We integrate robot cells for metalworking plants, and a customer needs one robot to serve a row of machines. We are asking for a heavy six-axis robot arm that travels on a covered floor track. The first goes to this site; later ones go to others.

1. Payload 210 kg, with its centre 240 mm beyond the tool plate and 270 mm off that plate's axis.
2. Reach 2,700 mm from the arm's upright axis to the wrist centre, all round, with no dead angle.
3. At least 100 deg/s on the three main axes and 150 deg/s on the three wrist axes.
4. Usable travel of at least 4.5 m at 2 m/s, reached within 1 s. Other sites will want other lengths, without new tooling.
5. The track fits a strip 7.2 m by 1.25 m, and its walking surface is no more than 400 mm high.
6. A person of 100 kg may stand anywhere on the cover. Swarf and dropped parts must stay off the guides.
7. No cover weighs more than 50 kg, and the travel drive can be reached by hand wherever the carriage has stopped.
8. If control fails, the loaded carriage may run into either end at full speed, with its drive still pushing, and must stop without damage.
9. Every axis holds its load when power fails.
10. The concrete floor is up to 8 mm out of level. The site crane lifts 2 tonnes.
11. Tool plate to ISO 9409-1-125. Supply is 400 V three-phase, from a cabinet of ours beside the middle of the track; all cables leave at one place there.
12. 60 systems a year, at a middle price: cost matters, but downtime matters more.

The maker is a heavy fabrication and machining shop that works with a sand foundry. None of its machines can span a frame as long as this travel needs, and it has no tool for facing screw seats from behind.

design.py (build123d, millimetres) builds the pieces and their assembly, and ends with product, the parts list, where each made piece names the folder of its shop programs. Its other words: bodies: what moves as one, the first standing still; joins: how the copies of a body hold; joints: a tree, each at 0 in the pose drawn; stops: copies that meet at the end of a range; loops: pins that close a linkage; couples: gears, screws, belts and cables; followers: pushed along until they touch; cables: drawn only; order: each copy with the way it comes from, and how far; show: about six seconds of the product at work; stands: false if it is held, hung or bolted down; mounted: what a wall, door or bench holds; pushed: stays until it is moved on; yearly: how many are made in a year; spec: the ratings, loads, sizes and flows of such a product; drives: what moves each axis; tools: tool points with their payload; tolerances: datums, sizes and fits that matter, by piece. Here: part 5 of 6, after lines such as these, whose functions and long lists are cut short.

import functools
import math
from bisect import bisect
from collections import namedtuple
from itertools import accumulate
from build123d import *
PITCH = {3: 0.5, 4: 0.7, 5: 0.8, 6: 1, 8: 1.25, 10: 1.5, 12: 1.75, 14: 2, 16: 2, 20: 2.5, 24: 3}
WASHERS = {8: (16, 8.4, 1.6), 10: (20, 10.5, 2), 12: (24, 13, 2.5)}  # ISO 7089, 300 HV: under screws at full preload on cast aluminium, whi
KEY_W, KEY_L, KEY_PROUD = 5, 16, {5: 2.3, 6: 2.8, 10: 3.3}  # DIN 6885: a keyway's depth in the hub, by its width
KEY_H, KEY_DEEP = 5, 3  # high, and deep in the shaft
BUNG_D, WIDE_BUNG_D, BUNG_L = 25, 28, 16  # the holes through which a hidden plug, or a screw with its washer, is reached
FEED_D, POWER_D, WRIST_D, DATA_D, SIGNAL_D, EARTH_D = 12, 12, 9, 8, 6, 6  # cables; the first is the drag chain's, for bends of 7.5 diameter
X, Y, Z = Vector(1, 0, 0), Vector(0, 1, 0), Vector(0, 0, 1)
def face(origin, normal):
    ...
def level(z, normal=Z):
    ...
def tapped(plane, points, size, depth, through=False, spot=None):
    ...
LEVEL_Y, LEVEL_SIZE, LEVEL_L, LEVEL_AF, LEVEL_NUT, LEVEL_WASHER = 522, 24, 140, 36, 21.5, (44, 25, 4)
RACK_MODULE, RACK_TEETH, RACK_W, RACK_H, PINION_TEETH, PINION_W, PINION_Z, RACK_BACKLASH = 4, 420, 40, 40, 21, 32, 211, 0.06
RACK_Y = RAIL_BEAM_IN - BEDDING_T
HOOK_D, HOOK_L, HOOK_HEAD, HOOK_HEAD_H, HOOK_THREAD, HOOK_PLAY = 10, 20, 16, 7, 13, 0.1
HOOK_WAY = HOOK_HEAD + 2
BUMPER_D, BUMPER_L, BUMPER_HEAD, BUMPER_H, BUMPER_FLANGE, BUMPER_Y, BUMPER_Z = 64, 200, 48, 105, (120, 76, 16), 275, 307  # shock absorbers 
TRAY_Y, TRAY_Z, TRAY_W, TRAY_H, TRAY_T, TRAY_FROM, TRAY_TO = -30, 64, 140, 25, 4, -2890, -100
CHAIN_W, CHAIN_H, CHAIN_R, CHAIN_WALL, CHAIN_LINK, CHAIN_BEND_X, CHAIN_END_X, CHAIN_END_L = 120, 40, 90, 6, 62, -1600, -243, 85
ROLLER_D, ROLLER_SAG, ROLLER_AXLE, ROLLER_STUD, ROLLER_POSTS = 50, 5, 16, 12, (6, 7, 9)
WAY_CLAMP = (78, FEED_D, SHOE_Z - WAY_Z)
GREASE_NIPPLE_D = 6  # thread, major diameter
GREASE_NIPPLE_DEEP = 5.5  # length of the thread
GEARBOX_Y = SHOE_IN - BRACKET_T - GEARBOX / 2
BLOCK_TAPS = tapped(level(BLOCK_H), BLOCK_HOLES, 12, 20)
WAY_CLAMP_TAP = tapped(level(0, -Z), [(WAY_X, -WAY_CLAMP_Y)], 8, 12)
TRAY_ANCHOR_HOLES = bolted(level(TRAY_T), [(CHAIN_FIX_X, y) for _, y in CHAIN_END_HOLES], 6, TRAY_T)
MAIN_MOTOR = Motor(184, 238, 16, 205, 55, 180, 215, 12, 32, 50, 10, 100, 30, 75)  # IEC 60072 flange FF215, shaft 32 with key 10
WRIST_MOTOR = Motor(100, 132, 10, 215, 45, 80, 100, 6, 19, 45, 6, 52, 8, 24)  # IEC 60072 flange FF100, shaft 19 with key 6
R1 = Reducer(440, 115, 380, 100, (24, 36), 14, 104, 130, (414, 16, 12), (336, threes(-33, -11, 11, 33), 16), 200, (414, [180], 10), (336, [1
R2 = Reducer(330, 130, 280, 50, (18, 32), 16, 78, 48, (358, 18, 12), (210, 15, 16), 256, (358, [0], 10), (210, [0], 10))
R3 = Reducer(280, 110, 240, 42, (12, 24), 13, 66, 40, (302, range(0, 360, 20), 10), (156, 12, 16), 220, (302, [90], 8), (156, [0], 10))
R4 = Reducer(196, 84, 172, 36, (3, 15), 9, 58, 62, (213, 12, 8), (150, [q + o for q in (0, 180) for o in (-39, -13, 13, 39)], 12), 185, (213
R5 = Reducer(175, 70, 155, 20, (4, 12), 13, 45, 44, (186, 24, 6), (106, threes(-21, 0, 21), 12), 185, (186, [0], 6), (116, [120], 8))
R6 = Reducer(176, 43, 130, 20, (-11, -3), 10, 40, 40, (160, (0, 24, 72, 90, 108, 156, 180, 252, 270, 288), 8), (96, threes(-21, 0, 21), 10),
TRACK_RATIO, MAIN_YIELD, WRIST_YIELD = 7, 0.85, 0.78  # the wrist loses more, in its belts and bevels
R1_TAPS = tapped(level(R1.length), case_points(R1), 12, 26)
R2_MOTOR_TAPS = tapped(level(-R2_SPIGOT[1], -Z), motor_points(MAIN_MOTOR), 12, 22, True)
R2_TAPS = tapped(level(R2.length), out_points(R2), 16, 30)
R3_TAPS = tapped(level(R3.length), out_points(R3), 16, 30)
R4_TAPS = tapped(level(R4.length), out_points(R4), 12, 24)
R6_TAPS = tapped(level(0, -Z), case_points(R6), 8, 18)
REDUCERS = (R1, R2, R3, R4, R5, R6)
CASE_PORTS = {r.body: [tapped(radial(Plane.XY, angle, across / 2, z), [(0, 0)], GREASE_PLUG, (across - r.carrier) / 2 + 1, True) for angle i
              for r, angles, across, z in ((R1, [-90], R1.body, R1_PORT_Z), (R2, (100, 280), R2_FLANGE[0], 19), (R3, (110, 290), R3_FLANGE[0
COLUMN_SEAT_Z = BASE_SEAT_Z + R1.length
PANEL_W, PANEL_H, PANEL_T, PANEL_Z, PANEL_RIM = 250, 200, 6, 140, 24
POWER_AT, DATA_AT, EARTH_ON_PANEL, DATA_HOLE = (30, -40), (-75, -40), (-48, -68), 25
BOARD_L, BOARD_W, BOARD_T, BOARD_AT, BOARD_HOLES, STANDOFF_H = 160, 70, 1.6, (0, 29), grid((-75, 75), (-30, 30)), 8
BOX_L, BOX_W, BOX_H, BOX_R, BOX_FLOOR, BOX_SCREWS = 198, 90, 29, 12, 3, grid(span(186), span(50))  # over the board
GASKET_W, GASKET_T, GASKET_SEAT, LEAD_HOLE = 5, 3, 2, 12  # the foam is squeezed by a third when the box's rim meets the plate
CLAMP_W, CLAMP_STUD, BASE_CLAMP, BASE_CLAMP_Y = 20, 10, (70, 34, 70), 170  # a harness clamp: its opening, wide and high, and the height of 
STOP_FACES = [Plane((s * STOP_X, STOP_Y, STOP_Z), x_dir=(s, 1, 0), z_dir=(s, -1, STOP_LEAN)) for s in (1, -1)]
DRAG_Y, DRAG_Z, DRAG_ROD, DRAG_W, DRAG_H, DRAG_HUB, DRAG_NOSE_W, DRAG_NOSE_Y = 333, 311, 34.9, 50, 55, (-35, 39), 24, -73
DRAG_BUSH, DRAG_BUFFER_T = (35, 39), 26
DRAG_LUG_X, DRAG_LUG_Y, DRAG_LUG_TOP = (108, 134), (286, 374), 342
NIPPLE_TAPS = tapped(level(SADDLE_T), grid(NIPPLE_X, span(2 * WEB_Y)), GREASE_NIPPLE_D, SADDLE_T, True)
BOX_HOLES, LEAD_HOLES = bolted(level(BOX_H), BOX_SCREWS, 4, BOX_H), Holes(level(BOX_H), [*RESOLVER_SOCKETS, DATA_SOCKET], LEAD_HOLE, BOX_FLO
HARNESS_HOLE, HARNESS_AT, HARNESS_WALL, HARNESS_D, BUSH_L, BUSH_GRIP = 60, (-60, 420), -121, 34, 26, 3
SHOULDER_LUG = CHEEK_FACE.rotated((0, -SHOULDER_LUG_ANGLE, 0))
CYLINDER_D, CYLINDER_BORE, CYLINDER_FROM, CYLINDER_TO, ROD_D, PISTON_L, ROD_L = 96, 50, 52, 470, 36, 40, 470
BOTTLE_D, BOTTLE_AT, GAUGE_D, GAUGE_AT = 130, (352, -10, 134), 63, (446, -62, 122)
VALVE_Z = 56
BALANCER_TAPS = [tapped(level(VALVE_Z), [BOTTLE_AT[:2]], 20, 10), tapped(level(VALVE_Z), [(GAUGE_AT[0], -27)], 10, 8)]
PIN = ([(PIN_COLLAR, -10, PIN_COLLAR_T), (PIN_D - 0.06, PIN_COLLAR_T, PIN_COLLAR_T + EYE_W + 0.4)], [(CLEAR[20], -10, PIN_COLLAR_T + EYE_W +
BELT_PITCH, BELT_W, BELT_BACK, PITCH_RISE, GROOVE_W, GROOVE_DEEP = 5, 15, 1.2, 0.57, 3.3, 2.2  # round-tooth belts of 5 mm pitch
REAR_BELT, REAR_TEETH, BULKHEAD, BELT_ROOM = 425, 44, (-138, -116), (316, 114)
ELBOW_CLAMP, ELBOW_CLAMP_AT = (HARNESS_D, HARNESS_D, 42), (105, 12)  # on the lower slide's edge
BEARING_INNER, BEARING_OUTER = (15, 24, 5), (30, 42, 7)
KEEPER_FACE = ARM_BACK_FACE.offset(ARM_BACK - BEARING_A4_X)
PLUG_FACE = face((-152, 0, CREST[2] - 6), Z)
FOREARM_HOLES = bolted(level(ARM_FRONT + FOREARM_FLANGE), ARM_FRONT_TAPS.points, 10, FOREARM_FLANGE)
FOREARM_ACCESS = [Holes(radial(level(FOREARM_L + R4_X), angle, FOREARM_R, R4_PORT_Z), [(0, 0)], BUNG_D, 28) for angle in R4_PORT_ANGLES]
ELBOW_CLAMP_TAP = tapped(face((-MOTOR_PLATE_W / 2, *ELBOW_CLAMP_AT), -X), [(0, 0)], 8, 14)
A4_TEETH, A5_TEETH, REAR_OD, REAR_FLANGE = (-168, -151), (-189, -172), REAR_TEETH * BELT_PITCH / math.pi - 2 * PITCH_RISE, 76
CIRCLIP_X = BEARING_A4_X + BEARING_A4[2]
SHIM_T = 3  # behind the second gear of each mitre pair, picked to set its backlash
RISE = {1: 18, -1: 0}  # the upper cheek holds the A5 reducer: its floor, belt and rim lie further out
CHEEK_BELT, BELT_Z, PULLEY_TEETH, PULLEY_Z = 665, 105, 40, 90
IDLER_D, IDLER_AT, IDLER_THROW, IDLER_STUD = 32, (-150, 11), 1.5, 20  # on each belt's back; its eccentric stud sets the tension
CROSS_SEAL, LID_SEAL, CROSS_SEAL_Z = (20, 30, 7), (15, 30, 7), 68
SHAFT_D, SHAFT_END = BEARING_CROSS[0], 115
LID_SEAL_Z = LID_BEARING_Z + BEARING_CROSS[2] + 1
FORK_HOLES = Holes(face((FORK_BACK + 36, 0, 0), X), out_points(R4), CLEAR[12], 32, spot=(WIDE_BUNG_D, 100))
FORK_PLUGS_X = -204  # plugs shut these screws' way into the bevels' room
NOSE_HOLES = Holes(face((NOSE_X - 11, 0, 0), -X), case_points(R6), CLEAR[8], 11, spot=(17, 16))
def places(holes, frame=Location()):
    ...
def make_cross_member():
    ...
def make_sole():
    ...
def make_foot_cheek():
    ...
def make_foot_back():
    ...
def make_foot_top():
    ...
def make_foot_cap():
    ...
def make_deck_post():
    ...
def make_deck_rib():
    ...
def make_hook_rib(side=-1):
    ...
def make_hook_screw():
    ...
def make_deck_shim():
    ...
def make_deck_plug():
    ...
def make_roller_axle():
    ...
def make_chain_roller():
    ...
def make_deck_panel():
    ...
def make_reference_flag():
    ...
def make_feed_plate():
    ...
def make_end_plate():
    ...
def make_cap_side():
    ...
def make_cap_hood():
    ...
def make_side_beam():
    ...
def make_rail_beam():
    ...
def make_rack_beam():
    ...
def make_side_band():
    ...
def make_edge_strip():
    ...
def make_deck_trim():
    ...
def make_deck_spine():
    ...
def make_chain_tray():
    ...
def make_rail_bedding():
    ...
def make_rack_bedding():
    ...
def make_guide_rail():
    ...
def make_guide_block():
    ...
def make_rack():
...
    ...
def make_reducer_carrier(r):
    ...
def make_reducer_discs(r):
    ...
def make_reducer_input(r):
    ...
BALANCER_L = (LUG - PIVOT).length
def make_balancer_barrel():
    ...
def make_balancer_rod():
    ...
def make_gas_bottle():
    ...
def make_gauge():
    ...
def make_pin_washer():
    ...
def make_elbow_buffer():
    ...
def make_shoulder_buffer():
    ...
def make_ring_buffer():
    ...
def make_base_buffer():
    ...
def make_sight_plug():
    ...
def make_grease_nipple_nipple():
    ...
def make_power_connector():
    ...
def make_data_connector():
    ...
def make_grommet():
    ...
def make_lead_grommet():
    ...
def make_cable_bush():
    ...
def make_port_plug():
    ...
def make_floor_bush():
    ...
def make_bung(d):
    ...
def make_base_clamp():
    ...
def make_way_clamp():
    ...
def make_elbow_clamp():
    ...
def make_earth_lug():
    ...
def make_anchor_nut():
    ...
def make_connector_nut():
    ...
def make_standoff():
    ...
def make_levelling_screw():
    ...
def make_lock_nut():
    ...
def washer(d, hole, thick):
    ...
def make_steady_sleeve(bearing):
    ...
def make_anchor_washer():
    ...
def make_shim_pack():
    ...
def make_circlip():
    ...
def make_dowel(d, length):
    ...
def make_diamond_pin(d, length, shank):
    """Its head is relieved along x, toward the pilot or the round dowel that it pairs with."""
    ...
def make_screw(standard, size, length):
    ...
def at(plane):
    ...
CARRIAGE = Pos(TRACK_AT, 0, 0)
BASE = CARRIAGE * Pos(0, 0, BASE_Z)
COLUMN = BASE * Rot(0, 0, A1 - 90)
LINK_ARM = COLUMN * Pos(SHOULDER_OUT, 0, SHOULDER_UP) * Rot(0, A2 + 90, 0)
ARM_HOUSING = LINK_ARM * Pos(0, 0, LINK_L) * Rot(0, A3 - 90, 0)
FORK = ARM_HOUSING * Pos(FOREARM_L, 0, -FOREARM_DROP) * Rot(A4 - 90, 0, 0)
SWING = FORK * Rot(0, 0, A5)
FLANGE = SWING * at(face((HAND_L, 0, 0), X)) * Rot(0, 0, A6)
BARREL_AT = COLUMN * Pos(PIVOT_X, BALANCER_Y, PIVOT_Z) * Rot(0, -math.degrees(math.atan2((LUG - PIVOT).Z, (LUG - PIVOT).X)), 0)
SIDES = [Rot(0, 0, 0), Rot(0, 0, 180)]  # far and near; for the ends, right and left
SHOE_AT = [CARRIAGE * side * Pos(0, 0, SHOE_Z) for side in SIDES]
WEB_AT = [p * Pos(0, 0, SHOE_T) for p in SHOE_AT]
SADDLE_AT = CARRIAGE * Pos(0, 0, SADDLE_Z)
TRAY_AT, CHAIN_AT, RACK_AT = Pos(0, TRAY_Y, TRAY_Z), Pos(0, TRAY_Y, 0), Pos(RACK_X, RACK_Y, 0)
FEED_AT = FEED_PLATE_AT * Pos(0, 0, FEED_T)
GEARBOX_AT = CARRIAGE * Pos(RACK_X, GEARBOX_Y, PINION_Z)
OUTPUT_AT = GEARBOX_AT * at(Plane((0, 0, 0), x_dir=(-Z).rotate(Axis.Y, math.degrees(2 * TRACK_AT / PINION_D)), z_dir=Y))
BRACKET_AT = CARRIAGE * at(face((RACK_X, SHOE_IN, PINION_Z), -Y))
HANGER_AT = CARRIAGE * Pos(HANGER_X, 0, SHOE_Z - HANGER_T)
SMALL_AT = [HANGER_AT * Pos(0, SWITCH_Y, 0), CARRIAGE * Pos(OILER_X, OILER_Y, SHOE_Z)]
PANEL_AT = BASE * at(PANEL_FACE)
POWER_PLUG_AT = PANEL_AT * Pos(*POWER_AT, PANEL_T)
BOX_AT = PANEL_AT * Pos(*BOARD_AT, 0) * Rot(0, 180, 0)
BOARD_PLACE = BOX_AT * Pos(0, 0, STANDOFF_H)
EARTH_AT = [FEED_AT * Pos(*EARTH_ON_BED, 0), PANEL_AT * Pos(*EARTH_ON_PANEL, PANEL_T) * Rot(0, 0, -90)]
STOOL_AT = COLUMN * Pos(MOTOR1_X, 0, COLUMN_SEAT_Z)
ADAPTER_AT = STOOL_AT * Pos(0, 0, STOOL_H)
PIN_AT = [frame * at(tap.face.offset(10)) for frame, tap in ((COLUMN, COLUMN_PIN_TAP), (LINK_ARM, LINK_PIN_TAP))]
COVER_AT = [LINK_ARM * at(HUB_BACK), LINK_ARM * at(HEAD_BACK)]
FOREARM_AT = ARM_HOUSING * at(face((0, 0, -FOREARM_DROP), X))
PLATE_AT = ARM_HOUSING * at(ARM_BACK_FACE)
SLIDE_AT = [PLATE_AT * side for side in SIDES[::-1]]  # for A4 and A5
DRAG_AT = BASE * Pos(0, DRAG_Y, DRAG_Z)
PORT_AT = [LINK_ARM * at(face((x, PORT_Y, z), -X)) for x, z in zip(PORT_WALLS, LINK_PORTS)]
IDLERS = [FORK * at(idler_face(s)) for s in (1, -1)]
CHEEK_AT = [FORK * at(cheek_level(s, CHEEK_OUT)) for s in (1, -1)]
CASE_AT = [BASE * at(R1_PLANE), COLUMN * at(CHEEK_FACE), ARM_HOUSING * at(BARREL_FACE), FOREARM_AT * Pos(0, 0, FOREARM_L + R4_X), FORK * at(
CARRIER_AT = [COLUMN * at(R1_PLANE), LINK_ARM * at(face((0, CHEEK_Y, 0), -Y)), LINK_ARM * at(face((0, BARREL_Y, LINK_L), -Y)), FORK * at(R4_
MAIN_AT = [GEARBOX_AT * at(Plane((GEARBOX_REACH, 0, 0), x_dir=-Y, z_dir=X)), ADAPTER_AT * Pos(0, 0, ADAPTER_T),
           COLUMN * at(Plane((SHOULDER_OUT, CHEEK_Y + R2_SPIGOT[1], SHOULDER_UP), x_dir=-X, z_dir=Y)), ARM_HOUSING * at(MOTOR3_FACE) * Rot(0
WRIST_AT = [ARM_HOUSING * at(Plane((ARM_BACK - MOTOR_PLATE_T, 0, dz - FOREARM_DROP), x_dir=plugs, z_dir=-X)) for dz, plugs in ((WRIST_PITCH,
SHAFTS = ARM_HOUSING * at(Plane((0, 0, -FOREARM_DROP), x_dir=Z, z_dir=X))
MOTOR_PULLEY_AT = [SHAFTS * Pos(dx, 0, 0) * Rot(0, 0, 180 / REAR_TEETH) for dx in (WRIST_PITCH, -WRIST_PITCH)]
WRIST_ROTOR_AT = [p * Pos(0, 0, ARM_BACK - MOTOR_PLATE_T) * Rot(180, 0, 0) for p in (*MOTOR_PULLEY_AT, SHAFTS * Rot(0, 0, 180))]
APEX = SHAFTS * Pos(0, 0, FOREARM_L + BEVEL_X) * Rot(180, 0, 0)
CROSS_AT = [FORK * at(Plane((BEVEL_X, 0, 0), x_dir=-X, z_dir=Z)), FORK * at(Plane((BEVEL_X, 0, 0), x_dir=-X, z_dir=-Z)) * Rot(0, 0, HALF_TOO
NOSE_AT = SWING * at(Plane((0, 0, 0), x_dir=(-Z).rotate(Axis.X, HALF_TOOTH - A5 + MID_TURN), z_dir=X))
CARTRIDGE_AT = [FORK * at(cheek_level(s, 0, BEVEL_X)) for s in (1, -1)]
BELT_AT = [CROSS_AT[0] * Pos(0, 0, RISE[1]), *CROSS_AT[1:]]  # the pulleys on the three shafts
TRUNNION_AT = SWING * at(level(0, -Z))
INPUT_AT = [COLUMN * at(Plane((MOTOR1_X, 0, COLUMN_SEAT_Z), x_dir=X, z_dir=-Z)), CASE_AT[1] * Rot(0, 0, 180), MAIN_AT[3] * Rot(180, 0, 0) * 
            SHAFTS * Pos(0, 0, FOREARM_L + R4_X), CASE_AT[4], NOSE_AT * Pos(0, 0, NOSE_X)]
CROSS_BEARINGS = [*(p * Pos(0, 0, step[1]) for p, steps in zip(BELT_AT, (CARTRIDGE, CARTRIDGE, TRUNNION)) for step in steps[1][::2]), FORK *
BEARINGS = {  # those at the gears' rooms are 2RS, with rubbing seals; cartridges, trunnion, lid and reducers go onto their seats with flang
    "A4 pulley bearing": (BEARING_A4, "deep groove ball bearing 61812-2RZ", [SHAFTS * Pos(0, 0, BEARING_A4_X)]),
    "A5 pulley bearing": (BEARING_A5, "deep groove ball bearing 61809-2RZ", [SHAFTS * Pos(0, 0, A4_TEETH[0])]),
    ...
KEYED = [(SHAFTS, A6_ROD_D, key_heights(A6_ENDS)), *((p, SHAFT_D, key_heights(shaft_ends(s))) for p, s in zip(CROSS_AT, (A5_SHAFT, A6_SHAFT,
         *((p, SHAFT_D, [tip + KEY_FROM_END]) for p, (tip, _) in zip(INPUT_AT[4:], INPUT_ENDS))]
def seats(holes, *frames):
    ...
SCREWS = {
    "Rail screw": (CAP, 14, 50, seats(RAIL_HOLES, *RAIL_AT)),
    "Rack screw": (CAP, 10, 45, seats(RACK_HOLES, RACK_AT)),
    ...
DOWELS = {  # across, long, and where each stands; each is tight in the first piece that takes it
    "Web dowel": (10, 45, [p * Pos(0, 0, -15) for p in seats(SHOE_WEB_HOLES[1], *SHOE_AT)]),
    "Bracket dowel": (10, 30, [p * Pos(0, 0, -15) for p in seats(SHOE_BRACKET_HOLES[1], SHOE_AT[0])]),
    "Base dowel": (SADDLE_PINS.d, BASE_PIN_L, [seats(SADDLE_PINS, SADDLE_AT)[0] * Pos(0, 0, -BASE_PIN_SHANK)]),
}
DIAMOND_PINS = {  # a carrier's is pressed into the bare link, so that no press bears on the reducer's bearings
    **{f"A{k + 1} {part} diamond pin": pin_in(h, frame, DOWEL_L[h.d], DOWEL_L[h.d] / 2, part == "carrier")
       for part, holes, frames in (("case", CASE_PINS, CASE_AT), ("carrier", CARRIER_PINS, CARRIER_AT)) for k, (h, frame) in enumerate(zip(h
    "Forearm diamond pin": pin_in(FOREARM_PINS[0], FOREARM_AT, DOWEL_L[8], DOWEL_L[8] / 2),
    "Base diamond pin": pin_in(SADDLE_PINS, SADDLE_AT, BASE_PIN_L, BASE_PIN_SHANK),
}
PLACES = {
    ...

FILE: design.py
    "Cable chain": [CHAIN_AT],
    "Anchor nut": [p * Pos(0, 0, -TRAY_T) * Rot(180, 0, 0) for p in seats(TRAY_ANCHOR_HOLES, TRAY_AT)],
    "Chain end": [CARRIAGE * CHAIN_AT],
    "Power connector": [FEED_AT, POWER_PLUG_AT],
    "Earth lug": EARTH_AT,
    "Far shoe": SHOE_AT[:1],
    "Near shoe": SHOE_AT[1:],
    "Duct web": WEB_AT[:1],
    "Web": WEB_AT[1:],
    "Cable guard": SHOE_AT[:1],
    "Way clamp": [p * Rot(0, 0, 90) for p in seats(WAY_CLAMP_TAP, SHOE_AT[0])],
    "Saddle": [SADDLE_AT],
    "Grease nipple": seats(NIPPLE_TAPS, SADDLE_AT),
    "Drive bracket": [BRACKET_AT],
    "Chain hanger": [HANGER_AT],
    "Gearbox housing": [GEARBOX_AT],
    "Gearbox output": [OUTPUT_AT],
    "Gearbox input": [MAIN_AT[0] * Pos(0, 0, -GEARBOX_REACH)],
    "Track pinion": [OUTPUT_AT * Pos(0, 0, RACK_Y - RACK_W - GEARBOX_Y)],
    "Reference switch": SMALL_AT[:1],
    "Lubricator": SMALL_AT[1:],
    "Base": [BASE],
    "Base buffer": [BASE * at(f) for f in STOP_FACES],
    "Stop rod": [DRAG_AT * Rot(0, 90, 0)],
    "Drag stop": [DRAG_AT],
    "Drag bush": [DRAG_AT * Rot(0, 90, 0)],
    "Ring buffer": [DRAG_AT * Pos(s * (DRAG_LUG_X[0] - DRAG_BUFFER_T / 2), 0, 0) for s in (1, -1)],
    "Shoulder buffer": [COLUMN * at(SHOULDER_LUG)],
    "Base clamp": [BASE * Pos(0, BASE_CLAMP_Y, 0) * Rot(0, 0, 90)],
    "Connector plate": [PANEL_AT],
    **{name: [PANEL_AT * Pos(*DATA_AT, PANEL_T)] for name in ("Data connector", "Connector nut")},
    "Standoff": [BOARD_PLACE * Pos(x, y, -STANDOFF_H) for x, y in BOARD_HOLES],
    "Resolver board": [BOARD_PLACE],
    "Board box": [BOX_AT],
    "Box gasket": [BOX_AT * Pos(0, 0, GASKET_SEAT - GASKET_T)],
    "Lead grommet": [p * Pos(0, 0, -BOX_FLOOR) for p in seats(LEAD_HOLES, BOX_AT)],
    "Column": [COLUMN],
    "Floor bush": [COLUMN * Pos(0, 0, COLUMN_SEAT_Z + 2)],
    "Cable bush": [COLUMN * at(face((HARNESS_AT[0], HARNESS_WALL, HARNESS_AT[1]), -Y)), PORT_AT[1]],
    "Port plug": PORT_AT[:1],
    "Motor stool": [STOOL_AT],
    "Motor adapter": [ADAPTER_AT],
    "Link arm": [LINK_ARM],
    "Hub cover": COVER_AT[:1],
    "Grommet": COVER_AT[:1],
    "Head cover": COVER_AT[1:],
    "Balancer pin": PIN_AT,
    "Pin washer": [p * Pos(0, 0, PIN[0][-1][2]) for p in PIN_AT],
    "Balancer barrel": [BARREL_AT],
    "Balancer rod": [BARREL_AT * Pos(BALANCER_L, 0, 0)],
    "Gas bottle": [BARREL_AT],
    "Gauge": [BARREL_AT],
    "Arm housing": [ARM_HOUSING],
    "Elbow buffer": [ARM_HOUSING],
    "Sight plug": [ARM_HOUSING * at(PLUG_FACE)],
    "Motor plate": [PLATE_AT],
    "Motor slide": SLIDE_AT,
    "Elbow clamp": seats(ELBOW_CLAMP_TAP, SLIDE_AT[1]),
    "Bearing keeper": [ARM_HOUSING * at(KEEPER_FACE)],
    "Circlip": [SHAFTS * Pos(0, 0, CIRCLIP_X)],
    "Forearm": [FOREARM_AT],
    "Seat washer": seats(FOREARM_HOLES, FOREARM_AT),
    "A4 carrier washer": seats(FORK_HOLES, FORK),
    "A6 case washer": seats(NOSE_HOLES, SWING),
    "A4 motor pulley": MOTOR_PULLEY_AT[:1],
    "A5 motor pulley": MOTOR_PULLEY_AT[1:],
    "Rear belt": [SHAFTS * Pos(0, 0, sum(teeth) / 2) * side for teeth, side in zip((A4_TEETH, A5_TEETH), SIDES)],
    **{name: [SHAFTS] for name in ("A4 pulley", "A5 pulley", "Coupling", "A4 tube", "A5 tube", "A6 rod")},
    "Key": [p * Pos(d / 2 - KEY_DEEP, 0, z) for p, d, heights in KEYED for z in heights],
    "Shim pack": [CROSS_BEARINGS[0] * Pos(0, 0, -SHIM_T), *(p * Pos(0, 0, 40) for p in (*CROSS_AT[1:], NOSE_AT))],
    "Bevel spacer": CROSS_AT[1:2],
    "A5 lid": [FORK],
    "Input pulley": [FORK],
    "Cross seal": [p * Pos(0, 0, CROSS_SEAL_Z) for p in BELT_AT],
    "Lid seal": [FORK * Pos(0, 0, LID_SEAL_Z)],
    "Driving bevel": [APEX],
    "Driven bevel": CROSS_AT[:1],
    "Small bevel": [APEX, *CROSS_AT[1:], NOSE_AT],
    "A5 shaft": CROSS_AT[:1],
    "A6 shaft": CROSS_AT[1:2],
    "Mid shaft": CROSS_AT[2:],
    "Pulley": [p * Pos(0, 0, PULLEY_Z) for p in BELT_AT],
    "Cheek belt": [FORK * Pos(0, 0, s * (BELT_Z + RISE[s])) for s in (1, -1)],
    "Idler stud": IDLERS,
    "Idler roller": IDLERS,
    "Cartridge": CARTRIDGE_AT,
    "Trunnion": [TRUNNION_AT],
    "Fork": [FORK],
    "Screw plug": [FORK * at(face((FORK_PLUGS_X, 0, 0), X)) * Pos(x, y) for x, y in FORK_HOLES.points],
    "Access plug": [p * Pos(0, 0, -BUNG_L - 1.5) for holes in FOREARM_ACCESS for p in seats(holes, FOREARM_AT)],
    "Upper cover": CHEEK_AT[:1],
    "Lower cover": CHEEK_AT[1:],
    "Swing housing": [SWING],
    "Tool flange": [FLANGE],
    **{f"Main motor {part}": MAIN_AT for part in ("housing", "stator", "rotor", "brake", "resolver")},
    "Main motor cap": MAIN_AT[:3],
    "Elbow motor cap": MAIN_AT[3:],
    **{f"Wrist motor {part}": WRIST_AT for part in ("housing", "stator", "brake", "resolver", "cap")},
    "Wrist motor rotor": WRIST_ROTOR_AT,
    **{f"A{k + 1} reducer {part}": [frames[k]] for k in range(6) for part, frames in (("case", CASE_AT), ("seal", CASE_AT), ("carrier", CARRIER_AT), ("discs", CARRIER_AT), ("input", INPUT_AT))},
    **{f"{name} {ring}": where for name, (_, _, where) in BEARINGS.items() for ring in ("inner", "outer")},
    **{f"{name} steady sleeve": BEARINGS[f"{name} steady bearing"][2] for name in ("Inner", "Outer")},
    **{name: where for name, (_, _, _, where) in SCREWS.items()},
    **{name: where for name, (*_, where) in (DOWELS | DIAMOND_PINS).items()},
}


def copies(name, piece):
    return [place * piece for place in PLACES[name]]


def screws(name):
    return copies(name, make_screw(*SCREWS[name][:3]))


def dowels(name):
    return copies(name, make_dowel(*DOWELS[name][:2]))


def diamond_pins(name):
    return copies(name, make_diamond_pin(*DIAMOND_PINS[name][:3]))


if __name__ == "__main__":
    assembly = Compound(children=[
        *copies("Cross member", make_cross_member()),  # Cross member
        *copies("Sole", make_sole()),  # Sole
        *copies("Rack beam", make_rack_beam()),  # Rack beam
        *copies("Rail beam", make_rail_beam()),  # Rail beam
        *copies("Far beam", make_side_beam()),  # Far beam
        *copies("Near beam", make_side_beam()),  # Near beam
        *copies("Foot cheek", make_foot_cheek()),  # Foot cheek
        *copies("Foot back", make_foot_back()),  # Foot back
        *copies("Foot top", make_foot_top()),  # Foot top
        *copies("Foot cap", make_foot_cap()),  # Foot cap
        *copies("Levelling screw", make_levelling_screw()),  # Levelling screw
        *copies("Lock nut", make_lock_nut()),  # Lock nut
        *copies("Levelling nut", make_lock_nut()),  # Levelling nut
        *copies("Anchor washer", make_anchor_washer()),  # Anchor washer
        *copies("Feed plate", make_feed_plate()),  # Feed plate
        *copies("Deck post", make_deck_post()),  # Deck post
        *copies("Deck shim", make_deck_shim()),  # Deck shim
        *copies("Reference flag", make_reference_flag()),  # Reference flag
        *copies("End plate", make_end_plate()),  # End plate
        *copies("Cap hood", make_cap_hood()),  # Cap hood
        *copies("Cap side", make_cap_side()),  # Cap side
        *copies("Bumper", make_bumper()),  # Bumper
        *copies("Side band", make_side_band()),  # Side band
        *copies("Edge strip", make_edge_strip()),  # Edge strip
        *copies("Deck panel", make_deck_panel()),  # Deck panel
        *copies("Deck rib", make_deck_rib()),  # Deck rib
        *copies("Hook rib", make_hook_rib()),  # Hook rib
        *copies("Second hook rib", make_hook_rib(1)),  # Second hook rib
        *copies("Hook screw", make_hook_screw()),  # Hook screw
        *copies("Deck plug", make_deck_plug()),  # Deck plug
        *copies("Deck spine", make_deck_spine()),  # Deck spine
        *copies("Deck trim", make_deck_trim()),  # Deck trim
        *copies("Rail bedding", make_rail_bedding()),  # Rail bedding
        *copies("Rack bedding", make_rack_bedding()),  # Rack bedding
        *copies("Guide rail", make_guide_rail()),  # Guide rail
        *copies("Guide block", make_guide_block()),  # Guide block
        *copies("Rack", make_rack()),  # Rack
        *copies("Chain tray", make_chain_tray()),  # Chain tray
        *copies("Cable chain", make_cable_chain()),  # Cable chain
        *copies("Anchor nut", make_anchor_nut()),  # Anchor nut
        *copies("Chain end", make_chain_end()),  # Chain end
        *copies("Roller axle", make_roller_axle()),  # Roller axle
        *copies("Chain roller", make_chain_roller()),  # Chain roller
        *copies("Power connector", make_power_connector()),  # Power connector
        *copies("Earth lug", make_earth_lug()),  # Earth lug
        *copies("Far shoe", make_far_shoe()),  # Far shoe
        *copies("Near shoe", make_near_shoe()),  # Near shoe
        *copies("Web", make_web()),  # Web
        *copies("Duct web", make_duct_web()),  # Duct web
        *copies("Cable guard", make_cable_guard()),  # Cable guard
        *copies("Way clamp", make_way_clamp()),  # Way clamp
        *copies("Saddle", make_saddle()),  # Saddle
        *copies("Grease nipple", make_grease_nipple_nipple()),  # Grease nipple
        *copies("Drive bracket", make_drive_bracket()),  # Drive bracket
        *copies("Chain hanger", make_chain_hanger()),  # Chain hanger
        *copies("Gearbox housing", make_gearbox_housing()),  # Gearbox housing
        *copies("Gearbox output", make_gearbox_output()),  # Gearbox output
        *copies("Gearbox input", make_gearbox_input()),  # Gearbox input
        *copies("Track pinion", make_track_pinion()),  # Track pinion
        *copies("Reference switch", make_reference_switch()),  # Reference switch
        *copies("Lubricator", make_lubricator()),  # Lubricator
        *copies("Base", make_base()),  # Base
        *copies("Base buffer", make_base_buffer()),  # Base buffer
        *copies("Stop rod", make_stop_rod()),  # Stop rod
        *copies("Drag stop", make_drag_stop()),  # Drag stop
        *copies("Drag bush", make_drag_bush()),  # Drag bush
        *copies("Ring buffer", make_ring_buffer()),  # Ring buffer
        *copies("Shoulder buffer", make_shoulder_buffer()),  # Shoulder buffer
        *copies("Base clamp", make_base_clamp()),  # Base clamp
        *copies("Connector plate", make_connector_plate()),  # Connector plate
        *copies("Data connector", make_data_connector()),  # Data connector
        *copies("Connector nut", make_connector_nut()),  # Connector nut
        *copies("Standoff", make_standoff()),  # Standoff
        *copies("Resolver board", make_resolver_board()),  # Resolver board
        *copies("Board box", make_board_box()),  # Board box
        *copies("Box gasket", make_box_gasket()),  # Box gasket
        *copies("Lead grommet", make_lead_grommet()),  # Lead grommet
        *copies("Column", make_column()),  # Column
        *copies("Floor bush", make_floor_bush()),  # Floor bush
        *copies("Cable bush", make_cable_bush()),  # Cable bush
        *copies("Port plug", make_port_plug()),  # Port plug
        *copies("Motor stool", make_motor_stool()),  # Motor stool

        *copies("Motor adapter", make_motor_adapter()),  # Motor adapter
        *copies("Link arm", make_link_arm()),  # Link arm
        *copies("Hub cover", make_hub_cover()),  # Hub cover
        *copies("Grommet", make_grommet()),  # Grommet
        *copies("Head cover", make_head_cover()),  # Head cover
        *copies("Balancer pin", make_balancer_pin()),  # Balancer pin
        *copies("Pin washer", make_pin_washer()),  # Pin washer
        *copies("Balancer barrel", make_balancer_barrel()),  # Balancer barrel
        *copies("Balancer rod", make_balancer_rod()),  # Balancer rod
        *copies("Gas bottle", make_gas_bottle()),  # Gas bottle
        *copies("Gauge", make_gauge()),  # Gauge
        *copies("Arm housing", make_arm_housing()),  # Arm housing
        *copies("Elbow buffer", make_elbow_buffer()),  # Elbow buffer
        *copies("Sight plug", make_sight_plug()),  # Sight plug
        *copies("Motor plate", make_motor_plate()),  # Motor plate
        *copies("Motor slide", make_motor_slide()),  # Motor slide
        *copies("Bearing keeper", make_bearing_keeper()),  # Bearing keeper
        *copies("Circlip", make_circlip()),  # Circlip
        *copies("Elbow clamp", make_elbow_clamp()),  # Elbow clamp
        *copies("Forearm", make_forearm()),  # Forearm
        *copies("Seat washer", washer(*WASHERS[10])),  # Seat washer
        *copies("A4 motor pulley", make_a4_motor_pulley()),  # A4 motor pulley
        *copies("A5 motor pulley", make_a5_motor_pulley()),  # A5 motor pulley
        *copies("Rear belt", make_rear_belt()),  # Rear belt
        *copies("A4 pulley", make_a4_pulley()),  # A4 pulley
        *copies("A5 pulley", make_a5_pulley()),  # A5 pulley
        *copies("Coupling", make_coupling()),  # Coupling
        *copies("A4 tube", make_a4_tube()),  # A4 tube
        *copies("A5 tube", make_a5_tube()),  # A5 tube
        *copies("A6 rod", make_a6_rod()),  # A6 rod
        *copies("Shim pack", make_shim_pack()),  # Shim pack
        *copies("Bevel spacer", make_bevel_spacer()),  # Bevel spacer
        *copies("A5 lid", make_a5_lid()),  # A5 lid
        *copies("Input pulley", make_input_pulley()),  # Input pulley
        *copies("Cross seal", make_lip_seal(CROSS_SEAL)),  # Cross seal
        *copies("Lid seal", make_lip_seal(LID_SEAL)),  # Lid seal
        *copies("Key", make_key()),  # Key
        *copies("Driving bevel", make_driving_bevel()),  # Driving bevel
        *copies("Driven bevel", make_driven_bevel()),  # Driven bevel
        *copies("Small bevel", make_small_bevel()),  # Small bevel
        *copies("A5 shaft", make_a5_shaft()),  # A5 shaft
        *copies("A6 shaft", make_a6_shaft()),  # A6 shaft
        *copies("Mid shaft", make_mid_shaft()),  # Mid shaft
        *copies("Pulley", make_pulley()),  # Pulley
        *copies("Cheek belt", make_cheek_belt()),  # Cheek belt
        *copies("Idler stud", make_idler_stud()),  # Idler stud
        *copies("Idler roller", make_idler_roller()),  # Idler roller
        *copies("Cartridge", make_cartridge()),  # Cartridge
        *copies("Trunnion", make_trunnion()),  # Trunnion
        *copies("Fork", make_fork()),  # Fork
        *copies("A4 carrier washer", washer(*WASHERS[12])),  # A4 carrier washer
        *copies("Screw plug", make_bung(WIDE_BUNG_D)),  # Screw plug
        *copies("Access plug", make_bung(BUNG_D)),  # Access plug
        *copies("Upper cover", make_upper_cover()),  # Upper cover
        *copies("Lower cover", make_lower_cover()),  # Lower cover
        *copies("Swing housing", make_swing_housing()),  # Swing housing
        *copies("A6 case washer", washer(*WASHERS[8])),  # A6 case washer
        *copies("Tool flange", make_tool_flange()),  # Tool flange
        *copies("Main motor housing", make_motor_housing(MAIN_MOTOR)),  # Main motor housing
        *copies("Main motor stator", make_motor_stator(MAIN_MOTOR)),  # Main motor stator
        *copies("Main motor rotor", make_motor_rotor(MAIN_MOTOR)),  # Main motor rotor
        *copies("Main motor brake", make_motor_brake(MAIN_MOTOR)),  # Main motor brake
        *copies("Main motor resolver", make_motor_resolver(MAIN_MOTOR)),  # Main motor resolver
        *copies("Main motor cap", make_motor_cap(MAIN_MOTOR)),  # Main motor cap
        *copies("Elbow motor cap", make_motor_cap(MAIN_MOTOR, flush=True)),  # Elbow motor cap
        *copies("Wrist motor housing", make_motor_housing(WRIST_MOTOR)),  # Wrist motor housing
        *copies("Wrist motor stator", make_motor_stator(WRIST_MOTOR)),  # Wrist motor stator
        *copies("Wrist motor brake", make_motor_brake(WRIST_MOTOR)),  # Wrist motor brake
        *copies("Wrist motor resolver", make_motor_resolver(WRIST_MOTOR)),  # Wrist motor resolver
        *copies("Wrist motor cap", make_motor_cap(WRIST_MOTOR)),  # Wrist motor cap
        *copies("Wrist motor rotor", make_motor_rotor(WRIST_MOTOR)),  # Wrist motor rotor
        *copies("A1 reducer case", make_reducer_case(R1)),  # A1 reducer case
        *copies("A1 reducer seal", make_reducer_seal(R1)),  # A1 reducer seal
        *copies("A1 reducer carrier", make_reducer_carrier(R1)),  # A1 reducer carrier
        *copies("A1 reducer discs", make_reducer_discs(R1)),  # A1 reducer discs
        *copies("A1 reducer input", make_reducer_input(R1)),  # A1 reducer input
        *copies("A2 reducer case", make_reducer_case(R2)),  # A2 reducer case
        *copies("A2 reducer seal", make_reducer_seal(R2)),  # A2 reducer seal
        *copies("A2 reducer carrier", make_reducer_carrier(R2)),  # A2 reducer carrier
        *copies("A2 reducer discs", make_reducer_discs(R2)),  # A2 reducer discs
        *copies("A2 reducer input", make_reducer_input(R2)),  # A2 reducer input
        *copies("A3 reducer case", make_reducer_case(R3)),  # A3 reducer case
        *copies("A3 reducer seal", make_reducer_seal(R3)),  # A3 reducer seal
        *copies("A3 reducer carrier", make_reducer_carrier(R3)),  # A3 reducer carrier
        *copies("A3 reducer discs", make_reducer_discs(R3)),  # A3 reducer discs
        *copies("A3 reducer input", make_reducer_input(R3)),  # A3 reducer input
        *copies("A4 reducer case", make_reducer_case(R4)),  # A4 reducer case
        *copies("A4 reducer seal", make_reducer_seal(R4)),  # A4 reducer seal
        *copies("A4 reducer carrier", make_reducer_carrier(R4)),  # A4 reducer carrier
        *copies("A4 reducer discs", make_reducer_discs(R4)),  # A4 reducer discs
        *copies("A4 reducer input", make_reducer_input(R4)),  # A4 reducer input
        *copies("A5 reducer case", make_reducer_case(R5)),  # A5 reducer case
        *copies("A5 reducer seal", make_reducer_seal(R5)),  # A5 reducer seal
        *copies("A5 reducer carrier", make_reducer_carrier(R5)),  # A5 reducer carrier
        *copies("A5 reducer discs", make_reducer_discs(R5)),  # A5 reducer discs
        *copies("A5 reducer input", make_reducer_input(R5)),  # A5 reducer input
        *copies("A6 reducer case", make_reducer_case(R6)),  # A6 reducer case
        *copies("A6 reducer seal", make_reducer_seal(R6)),  # A6 reducer seal
        *copies("A6 reducer carrier", make_reducer_carrier(R6)),  # A6 reducer carrier
        *copies("A6 reducer discs", make_reducer_discs(R6)),  # A6 reducer discs
        *copies("A6 reducer input", make_reducer_input(R6)),  # A6 reducer input
        *copies("A4 pulley bearing inner", make_inner_ring(BEARINGS["A4 pulley bearing"][0])),  # A4 pulley bearing inner
        *copies("A4 pulley bearing outer", make_outer_ring(BEARINGS["A4 pulley bearing"][0])),  # A4 pulley bearing outer
        *copies("A5 pulley bearing inner", make_inner_ring(BEARINGS["A5 pulley bearing"][0])),  # A5 pulley bearing inner
        *copies("A5 pulley bearing outer", make_outer_ring(BEARINGS["A5 pulley bearing"][0])),  # A5 pulley bearing outer
        *copies("Root bearing inner", make_inner_ring(BEARINGS["Root bearing"][0])),  # Root bearing inner
        *copies("Root bearing outer", make_outer_ring(BEARINGS["Root bearing"][0])),  # Root bearing outer
        *copies("Rod bearing inner", make_inner_ring(BEARINGS["Rod bearing"][0])),  # Rod bearing inner
        *copies("Rod bearing outer", make_outer_ring(BEARINGS["Rod bearing"][0])),  # Rod bearing outer
        *copies("Cross bearing inner", make_inner_ring(BEARINGS["Cross bearing"][0])),  # Cross bearing inner
        *copies("Cross bearing outer", make_outer_ring(BEARINGS["Cross bearing"][0])),  # Cross bearing outer
        *copies("Swing bearing inner", make_inner_ring(BEARINGS["Swing bearing"][0])),  # Swing bearing inner
        *copies("Swing bearing outer", make_outer_ring(BEARINGS["Swing bearing"][0])),  # Swing bearing outer
        *copies("Nose bearing inner", make_inner_ring(BEARINGS["Nose bearing"][0])),  # Nose bearing inner
        *copies("Nose bearing outer", make_outer_ring(BEARINGS["Nose bearing"][0])),  # Nose bearing outer
        *copies("Inner steady bearing inner", make_inner_ring(BEARINGS["Inner steady bearing"][0])),  # Inner steady bearing inner
        *copies("Inner steady bearing outer", make_outer_ring(BEARINGS["Inner steady bearing"][0])),  # Inner steady bearing outer
        *copies("Outer steady bearing inner", make_inner_ring(BEARINGS["Outer steady bearing"][0])),  # Outer steady bearing inner
        *copies("Outer steady bearing outer", make_outer_ring(BEARINGS["Outer steady bearing"][0])),  # Outer steady bearing outer
        *copies("Inner steady sleeve", make_steady_sleeve(BEARING_INNER)),  # Inner steady sleeve
        *copies("Outer steady sleeve", make_steady_sleeve(BEARING_OUTER)),  # Outer steady sleeve
        *screws("Rail screw"),  # Rail screw
        *screws("Rack screw"),  # Rack screw
        *screws("Tray screw"),  # Tray screw
        *screws("Anchor screw"),  # Anchor screw
        *screws("Chain screw"),  # Chain screw
        *screws("Post screw"),  # Post screw
        *screws("Bumper screw"),  # Bumper screw
        *screws("Guard screw"),  # Guard screw
        *screws("Band screw"),  # Band screw
        *screws("Cap screw"),  # Cap screw
        *screws("Earth screw"),  # Earth screw
        *screws("Block screw"),  # Block screw
        *screws("Shoe plug"),  # Shoe plug
        *screws("Web screw"),  # Web screw
        *screws("Bracket screw"),  # Bracket screw
        *screws("Gearbox screw"),  # Gearbox screw
        *screws("Hanger screw"),  # Hanger screw
        *screws("Switch screw"),  # Switch screw
        *screws("Main motor screw"),  # Main motor screw
        *screws("Base screw"),  # Base screw
        *screws("Plate screw"),  # Plate screw
        *screws("Connector screw"),  # Connector screw
        *screws("Box screw"),  # Box screw
        *screws("Board screw"),  # Board screw
        *screws("Stop screw"),  # Stop screw
        *screws("A1 case screw"),  # A1 case screw
        *screws("A1 carrier screw"),  # A1 carrier screw
        *screws("Stool screw"),  # Stool screw
        *screws("Adapter screw"),  # Adapter screw
        *screws("A2 case screw"),  # A2 case screw
        *screws("A2 carrier screw"),  # A2 carrier screw
        *screws("A3 case screw"),  # A3 case screw
        *screws("A3 carrier screw"),  # A3 carrier screw
        *screws("Link cover screw"),  # Link cover screw
        *screws("Pin screw"),  # Pin screw
        *screws("Buffer screw"),  # Buffer screw
        *screws("Shoulder screw"),  # Shoulder screw
        *screws("Rod screw"),  # Rod screw
        *screws("Grease plug"),  # Grease plug
        *screws("Reducer plug"),  # Reducer plug
        *screws("Forearm screw"),  # Forearm screw
        *screws("Motor plate screw"),  # Motor plate screw
        *screws("Wrist motor screw"),  # Wrist motor screw
        *screws("Pulley screw"),  # Pulley screw
        *screws("Keeper screw"),  # Keeper screw
        *screws("A4 case screw"),  # A4 case screw
        *screws("A4 carrier screw"),  # A4 carrier screw
        *screws("Cartridge screw"),  # Cartridge screw
        *screws("A5 case screw"),  # A5 case screw
        *screws("A5 carrier screw"),  # A5 carrier screw
        *screws("Trunnion screw"),  # Trunnion screw
        *screws("Idler screw"),  # Idler screw
        *screws("Cheek screw"),  # Cheek screw
        *screws("A6 case screw"),  # A6 case screw
        *screws("A6 carrier screw"),  # A6 carrier screw
        *dowels("Web dowel"),  # Web dowel
        *dowels("Bracket dowel"),  # Bracket dowel
        *dowels("Base dowel"),  # Base dowel
        *diamond_pins("A1 case diamond pin"),  # A1 case diamond pin
        *diamond_pins("A1 carrier diamond pin"),  # A1 carrier diamond pin
        *diamond_pins("A2 case diamond pin"),  # A2 case diamond pin
        *diamond_pins("A2 carrier diamond pin"),  # A2 carrier diamond pin
        *diamond_pins("A3 case diamond pin"),  # A3 case diamond pin
        *diamond_pins("A3 carrier diamond pin"),  # A3 carrier diamond pin
        *diamond_pins("A4 case diamond pin"),  # A4 case diamond pin
        *diamond_pins("A4 carrier diamond pin"),  # A4 carrier diamond pin
        *diamond_pins("A5 case diamond pin"),  # A5 case diamond pin
        *diamond_pins("A5 carrier diamond pin"),  # A5 carrier diamond pin
        *diamond_pins("A6 case diamond pin"),  # A6 case diamond pin
        *diamond_pins("A6 carrier diamond pin"),  # A6 carrier diamond pin
        *diamond_pins("Forearm diamond pin"),  # Forearm diamond pin
        *diamond_pins("Base diamond pin"),  # Base diamond pin
    ])


# ================================================================== the product
def each(*kinds):
    """The names of all copies of these pieces."""
    return [f"{kind}-{k + 1}" for kind in kinds for k in range(len(PLACES[kind]))]


def some(kind, *numbers):
    return [f"{kind}-{n}" for n in numbers]


def point(frame, *xyz):
    return [round(v, 3) for v in (frame * Pos(*xyz)).position]


def way(frame, direction):
    return [round(v, 6) for v in (frame * Pos(direction)).position - frame.position]


def threads(*patterns):
    return [{"male": False, "d": h.d, "pitch": PITCH[h.d], "from": point(p, 0, 0, 0), "to": point(p, 0, 0, -h.depth)} for h in patterns for p in places(h) if h.kind in ("tap", "nut")]


def stud(d, z0, z1, xy=(0, 0), male=True):
    return [{"male": male, "d": d, "pitch": PITCH.get(d, 1.5), "from": [*xy, z0], "to": [*xy, z1]}]


def made(material, finish, *names):
    return {name: {"folder": name.lower().replace(" ", "_"), "material": material, "finish": finish} for name in names}


def bought(what, grams, material="steel", finish="steel", **more):
    return {"bought": what, "grams": grams, "material": material, "finish": finish, **more}


WHITE, DECK_GREY, GREY, BLACK = "white paint", "#d4d4d2 paint", "#a8a8a4 paint", "black paint"
FRAME, MILD, ALLOY, CAST_ALLOY, IRON = "structural steel S355", "mild steel S235", "aluminium 6061-T6", "aluminium A356", "ductile iron"
MAIN_NAME = "AC servo motor 184 mm, 400 V, 30 N m, 6.3 kW, 5000 rpm at most, with 24 V holding brake and resolver"
WRIST_NAME = "AC servo motor 100 mm, 400 V, 8 N m, 2.9 kW, 6000 rpm at most, with 24 V holding brake and resolver"
GEARBOX_NAME = f"right-angle hypoid gearbox 160, {TRACK_RATIO}:1"
CHAIN_NAME, DATA_NAME = f"cable drag chain {CHAIN_W} x {CHAIN_H}, bend radius {CHAIN_R}, with a strain-relief clamp in each end bracket", "circular connector M25, keyed, 17 poles"
RAIL_NAME, IDLER_NAME = "roller profile rail guide size 55, long blocks with wipers and a grease port with O-ring on top, 174 kN", f"eccentric belt tension roller {IDLER_D} x {BELT_W + 3}, on sealed ball bearings"
ROLLER_NAME = f"drag chain support roller {ROLLER_D} x {CHAIN_W + 2}, on sealed ball bearings and an M8 stud"
BALANCER_NAME = f"hydropneumatic counterbalance cylinder {CYLINDER_BORE}/{ROD_D}, 170 to 260 bar, with plain-bearing eyes, 0.75 litre gas bottle and gauge"
MOTOR_PARTS, REDUCER_PARTS = ("housing", "stator", "rotor", "brake", "resolver", "cap"), ("case", "seal", "carrier", "discs", "input")
MAIN_GRAMS, WRIST_GRAMS = (11000, 10800, 7600, 4000, 300, 3000), (4200, 2100, 2500, 800, 300, 700)
REDUCER_GRAMS = [(30300, 150, 52200, 28400, 2200), (38000, 80, 29200, 17700, 500), (21200, 70, 19400, 10600, 1300), (6200, 50, 8100, 3700, 400), (2750, 30, 4000, 3650, 220), (3500, 30, 2100, 2100, 390)]
REDUCER_TAPS = {"A2 reducer carrier": [R2_TAPS], "A3 reducer carrier": [R3_TAPS], "A4 reducer carrier": [R4_TAPS], "A6 reducer case": [R6_TAPS],
                **{f"A{k + 1} reducer case": [*taps, *ports] for k, (taps, ports) in enumerate(zip(([R1_TAPS], [R2_MOTOR_TAPS], [], []), CASE_PORTS.values()))}}

PIECES = {
    **made(FRAME, WHITE, "Cross member", "Sole", "Rail beam", "Rack beam", "Far beam", "Foot cheek", "Foot back", "Foot top", "Deck post", "Reference flag", "Feed plate", "End plate", "Drag stop"),
    "Near beam": {"folder": "far_beam", "material": FRAME, "finish": WHITE},
    **made(MILD, WHITE, "Cap hood", "Cap side"),
    **made(FRAME, DECK_GREY, "Deck panel", "Deck rib", "Hook rib", "Second hook rib", "Deck spine", "Saddle", "Web", "Duct web"),
    **made(FRAME, "blackened steel", "Far shoe", "Near shoe", "Drive bracket", "Chain hanger", "Deck shim", "Bearing keeper"),
    **made(ALLOY, GREY, "Side band"),
    **made(ALLOY, "aluminium", "Chain tray", "Cable guard", "Motor stool", "Motor adapter", "Cartridge"),
    **made(ALLOY, WHITE, "Motor plate", "Motor slide", "Upper cover", "Lower cover", "Hub cover", "Head cover", "Connector plate"),
    **made("PVC", "black plastic", "Edge strip", "Deck trim"),
    **made("rubber NBR", "black rubber", "Foot cap"),
    **made(IRON, WHITE, "Base", "Column", "Link arm"),
    **made(CAST_ALLOY, WHITE, "Arm housing", "Forearm", "Fork", "Swing housing"),
    **made("steel C45", "steel", "A4 motor pulley", "A5 motor pulley", "A4 pulley", "A5 pulley"),
    **made("steel C45", "steel", "Coupling", "A4 tube", "A5 tube", "A6 rod", "A5 shaft", "A6 shaft", "Mid shaft", "Trunnion", "Pin washer", "Bevel spacer", "A5 lid", "Input pulley"),
    **made("alloy steel 42CrMo4", "steel", "Balancer pin", "Tool flange"),
    **made("alloy steel 42CrMo4", "chrome", "Stop rod"),
    **made("FR4", "green plastic", "Resolver board"),
    **made(ALLOY, "aluminium", "Board box"),
    **made("foam", "black foam", "Box gasket"),
    "Levelling screw": {"bought": f"ROD M{LEVEL_SIZE}x{LEVEL_L}"},
    **{name: {"bought": f"ISO4032 M{LEVEL_SIZE}"} for name in ("Levelling nut", "Lock nut")},
    "Anchor washer": {"bought": f"ISO7089 M{LEVEL_SIZE}"},
    **{name: {"bought": f"ISO7089 M{size}"} for name, size in (("Seat washer", 10), ("A4 carrier washer", 12), ("A6 case washer", 8))},
    "Anchor nut": {"bought": "ISO7040 M6"},
    "Bumper": bought(f"hydraulic shock absorber M{BUMPER_D}, stroke 100, 3390 J, with flange", 4600),
    "Rail bedding": bought("epoxy chocking resin, cast in place", 1750, "epoxy resin", "grey plastic"),
    "Rack bedding": bought("epoxy chocking resin, cast in place", 1000, "epoxy resin", "grey plastic"),
    "Guide rail": bought(RAIL_NAME, 81000),  # butted from lengths, of which the last comes out to change a block
    "Guide block": bought(RAIL_NAME, 4800, threads=threads(BLOCK_TAPS)),
    "Rack": bought(f"hardened and ground rack, module {RACK_MODULE}, {RACK_W} x {RACK_H}", 58000),  # butted from stock lengths, each set to the pinion in its holes' play
    "Track pinion": bought(f"hardened and ground pinion, module {RACK_MODULE}, {PINION_TEETH} teeth", 1150),
    "Cable chain": bought(CHAIN_NAME, 3600, "PA6-GF30", "black plastic"),
    "Chain end": bought(CHAIN_NAME, 600, "PA6-GF30", "black plastic", threads=threads(CHAIN_TAPS)),
    "Roller axle": bought(ROLLER_NAME, 180, threads=stud(8, 0, -ROLLER_STUD)),
    "Chain roller": bought(ROLLER_NAME, 320, "acetal (POM)", "black plastic"),
    "Hook screw": bought(f"shoulder screw {HOOK_D} x {HOOK_L}, M8, ISO 7379, 12.9", 27, "alloy steel 12.9", "blackened steel", threads=stud(8, 0, -HOOK_THREAD)),
    "Deck plug": bought(f"flush rubber bung {HOOK_WAY}", 2, "rubber EPDM", "#d4d4d2 rubber"),
    "Grease nipple": bought("grease nipple M6, DIN 71412 A, straight", 3.1, "zinc steel", "zinc steel", threads=stud(GREASE_NIPPLE_D, -GREASE_NIPPLE_DEEP, 0)),
    "Power connector": bought("heavy-duty modular connector size 24B, keyed, 40 A and signal contacts", 650, "aluminium", "grey paint"),
    "Earth lug": bought("bare ring terminal 10 mm2, M6", 3.6, "copper, tinned", "tin"),
    "Data connector": bought(DATA_NAME, 100, "brass", "nickel", threads=stud(DATA_HOLE, 0, -PANEL_T - 12)),
    "Connector nut": bought("lock nut M25 x 1.5", 10, "brass", "nickel", threads=stud(DATA_HOLE, -PANEL_T, -PANEL_T - 4, male=False)),
    "Gearbox housing": bought(GEARBOX_NAME, 11000, "aluminium", BLACK, threads=threads(*GEARBOX_TAPS)),
    "Gearbox output": bought(GEARBOX_NAME, 5200),
    "Gearbox input": bought(GEARBOX_NAME, 1400),
    "Reference switch": bought("multiple limit switch with three inductive heads, 24 V, PNP, range 8 mm", 90, "PBT-GF30", "black plastic"),
    "Lubricator": bought("automatic rack lubricator 25 ml with felt wiper", 180, "PA6", "grey plastic"),
    "Base buffer": bought("stop buffer 84 x 48, polyurethane on a steel plate", 260, "polyurethane", "black plastic"),
    "Elbow buffer": bought("stop buffer with two pads 64 x 63 x 26, cast polyurethane 92 Shore A on a steel strap", 400, "polyurethane", "black plastic"),
    "Shoulder buffer": bought("stop buffer with two pads 45 x 90 x 45, cast polyurethane 92 Shore A on a steel strap", 600, "polyurethane", "black plastic"),
    "Ring buffer": bought(f"stop buffer {DRAG_HUB[1] - DRAG_HUB[0]} x {DRAG_H} x {DRAG_BUFFER_T} for a {DRAG_BUSH[0]} rod, cast polyurethane 92 Shore A", 100, "polyurethane rubber", "white rubber"),
    "Drag bush": bought(f"wrapped composite bush {DRAG_BUSH[0]} x {DRAG_BUSH[1]} x {DRAG_W}, steel lined with bronze and PTFE", 88),
    **{f"{name} steady sleeve": bought(f"NBR bearing cup {d} x {wide}", 0.5, "rubber", "black rubber") for name, (_, d, wide) in (("Inner", BEARING_INNER), ("Outer", BEARING_OUTER))},
    "Grommet": bought("rubber grommet for a 50 mm hole, 40 clear", 12, "rubber", "black rubber"),
    "Lead grommet": bought(f"membrane grommet IP67 for a {LEAD_HOLE} mm hole and a {SIGNAL_D} mm cable", 2, "rubber EPDM", "black rubber"),
    "Cable bush": bought(f"slit rubber cable bush {HARNESS_HOLE} x {HARNESS_D}, with cord grip", 60, "rubber EPDM", "black rubber"),
    "Floor bush": bought(f"slit rubber cable bush {R1.bore} x {R1.bore - 12}", 110, "rubber EPDM", "black rubber"),
    "Port plug": bought(f"rubber bung {HARNESS_HOLE}", 85, "rubber EPDM", "white rubber"),
    **{name: bought(f"rubber bung {d}", 10, "rubber NBR", "white rubber") for name, d in (("Screw plug", WIDE_BUNG_D), ("Access plug", BUNG_D))},
    **{name: bought(f"rubber-lined cable clamp {wide} x {high} on an M8 stud", grams, threads=stud(8, 0, -CLAMP_STUD))
       for name, (wide, high, _), grams in (("Base clamp", BASE_CLAMP, 160), ("Way clamp", WAY_CLAMP, 110), ("Elbow clamp", ELBOW_CLAMP, 85))},
    "Sight plug": bought("screw plug M16", 30, threads=stud(16, 0, -12)),
    "Standoff": bought("hexagon standoff M3 x 8, male and female", 2, "brass", "nickel", threads=[*stud(3, 0, -PANEL_T), *threads(tapped(level(STANDOFF_H), [(0, 0)], 3, STANDOFF_H - 2))]),
    "Balancer barrel": bought(BALANCER_NAME, 15500, finish=WHITE, threads=threads(*BALANCER_TAPS)),
    "Balancer rod": bought(BALANCER_NAME, 5300, finish="chrome"),
    "Gas bottle": bought(BALANCER_NAME, 3400, finish=WHITE, threads=stud(20, VALVE_Z, VALVE_Z - 9, BOTTLE_AT[:2])),
    "Gauge": bought(BALANCER_NAME, 250, finish=WHITE, threads=stud(10, VALVE_Z, VALVE_Z - 7, BALANCER_TAPS[1].points[0])),
    "Key": bought(f"parallel key DIN 6885 A {KEY_W} x {KEY_H} x {KEY_L}", 3),
    "Shim pack": bought(f"shim rings DIN 988 {SHAFT_D} x 21, {SHIM_T} mm in all", 4),
    "Circlip": bought("shaft circlip DIN 471 60 x 2, groove 57 x 2.15", 13, "spring steel", "blackened steel"),
    **{name: bought("rotary shaft seal {} x {} x {}, type A, FKM".format(*size), 6, "rubber FKM", "black rubber") for name, size in (("Cross seal", CROSS_SEAL), ("Lid seal", LID_SEAL))},
    "Driving bevel": bought("hardened and ground spiral mitre gear, module 2.5, 28 teeth, long splined hub", 560),
    "Driven bevel": bought("hardened and ground spiral mitre gear, module 2.5, 28 teeth", 360),
    "Small bevel": bought("hardened and ground spiral mitre gear, module 2, 20 teeth", 90),
    "Pulley": bought(f"timing pulley 5M, {PULLEY_TEETH} teeth, for {BELT_W} mm", 150, "aluminium", "aluminium"),
    **{name: bought(f"high-torque timing belt {length}-5M-{BELT_W}", round(0.06 * length), "rubber", "black rubber") for name, length in (("Rear belt", REAR_BELT), ("Cheek belt", CHEEK_BELT))},
    "Idler stud": bought(IDLER_NAME, 70),
    "Idler roller": bought(IDLER_NAME, 65),
    **{f"Main motor {part}": bought(MAIN_NAME, grams, finish=BLACK if part in ("housing", "cap") else "steel") for part, grams in zip(MOTOR_PARTS, MAIN_GRAMS)},
    "Elbow motor cap": bought(MAIN_NAME, MAIN_GRAMS[-1], finish=BLACK),
    **{f"Wrist motor {part}": bought(WRIST_NAME, grams, finish=BLACK if part in ("housing", "cap") else "steel") for part, grams in zip(MOTOR_PARTS, WRIST_GRAMS)},
    **{f"A{k + 1} reducer {part}": bought(f"cycloidal reducer {r.body}, {r.ratio}:1, with main bearing and seal, greased", grams, finish=WHITE if part == "case" else "black rubber" if part == "seal" else "steel")
       for k, r in enumerate(REDUCERS) for part, grams in zip(REDUCER_PARTS, REDUCER_GRAMS[k])},
    **{f"{name} {ring}": {"bought": what, "material": "bearing steel"} for name, (_, what, _) in BEARINGS.items() for ring in ("inner", "outer")},
    **{name: {"bought": f"{standard} M{size}x{length}"} for name, (standard, size, length, _) in SCREWS.items()},
    **{name: {"bought": f"ISO2338 {d}x{length}"} for name, (d, length, _) in DOWELS.items()},
    **{name: bought(f"diamond locating pin {d} x {length}, hardened and ground, shank p6, head g6", round(0.0053 * d * d * length, 1)) for name, (d, length, _, _) in DIAMOND_PINS.items()},
}
PIECES["Post screw"]["finish"] = DECK_GREY
for name, taps in REDUCER_TAPS.items():
    PIECES[name]["threads"] = threads(*taps)


def motor(kind, n, parts=MOTOR_PARTS):
    return ["Elbow motor cap-1" if (kind, n, part) == ("Main", 4, "cap") else f"{kind} motor {part}-{n}" for part in parts]


def stator(kind, n):
    return motor(kind, n, [part for part in MOTOR_PARTS if part != "rotor"])


def motor_screws(kind, n):
    return some(f"{kind} motor screw", *range(4 * n - 3, 4 * n + 1))


def reducer(axis, parts=REDUCER_PARTS):
    return [f"A{axis} reducer {part}-1" for part in parts]


def case_plugs(axis):
    return some("Reducer plug", *{1: [1], 2: [2, 3], 3: [4, 5], 4: [6, 7]}.get(axis, []))


def pins(*joints):
    return each(*(name for joint in joints for name in (f"{joint} dowel", f"{joint} diamond pin") if name in PLACES))


def case(axis):
    return reducer(axis, ("case", "seal")) + each(f"A{axis} case screw") + pins(f"A{axis} case") + case_plugs(axis)


def carrier(axis):
    return reducer(axis, ("carrier", "discs")) + each(f"A{axis} carrier screw") + pins(f"A{axis} carrier")


def rings(name, *numbers):
    return [f"{name} bearing {ring}-{n}" for n in numbers or (1,) for ring in ("inner", "outer")]


BODIES = {
    "bed": each("Cross member"),
    "carriage": [*each("Guide block", "Far shoe", "Near shoe", "Web", "Saddle", "Drive bracket", "Chain hanger", "Gearbox housing", "Reference switch", "Lubricator", "Base", "Base buffer", "Base clamp",
                       "Connector plate", "Data connector", "Connector nut", "Chain end", "Standoff", "Resolver board", "Board box", "Box gasket", "Lead grommet", "Block screw", "Web screw", "Bracket screw",
                       "Gearbox screw", "Hanger screw", "Switch screw", "Chain screw", "Base screw", "Plate screw", "Box screw", "Board screw", "Stop screw",
                       "Duct web", "Cable guard", "Guard screw", "Way clamp", "Grease nipple", "Shoe plug", "Web dowel", "Bracket dowel", "Stop rod", "Rod screw", "Ring buffer"), *pins("Base"),
                 "Power connector-2", "Earth lug-2", "Earth screw-2", *some("Connector screw", 5, 6, 7, 8), *stator("Main", 1), *motor_screws("Main", 1), *case(1)],
    "track pinion": each("Gearbox output", "Track pinion"),
    "track rotor": ["Main motor rotor-1", "Gearbox input-1"],
    "drag stop": each("Drag stop", "Drag bush"),
    "column": [*each("Column", "Motor stool", "Stool screw", "Motor adapter", "Adapter screw", "Floor bush", "Shoulder buffer", "Shoulder screw"), "Cable bush-1", "Reducer plug-8", "Balancer pin-1", "Pin washer-1", "Pin screw-1",
               *carrier(1), *case(2), *stator("Main", 2), *motor_screws("Main", 2), *stator("Main", 3), *motor_screws("Main", 3)],
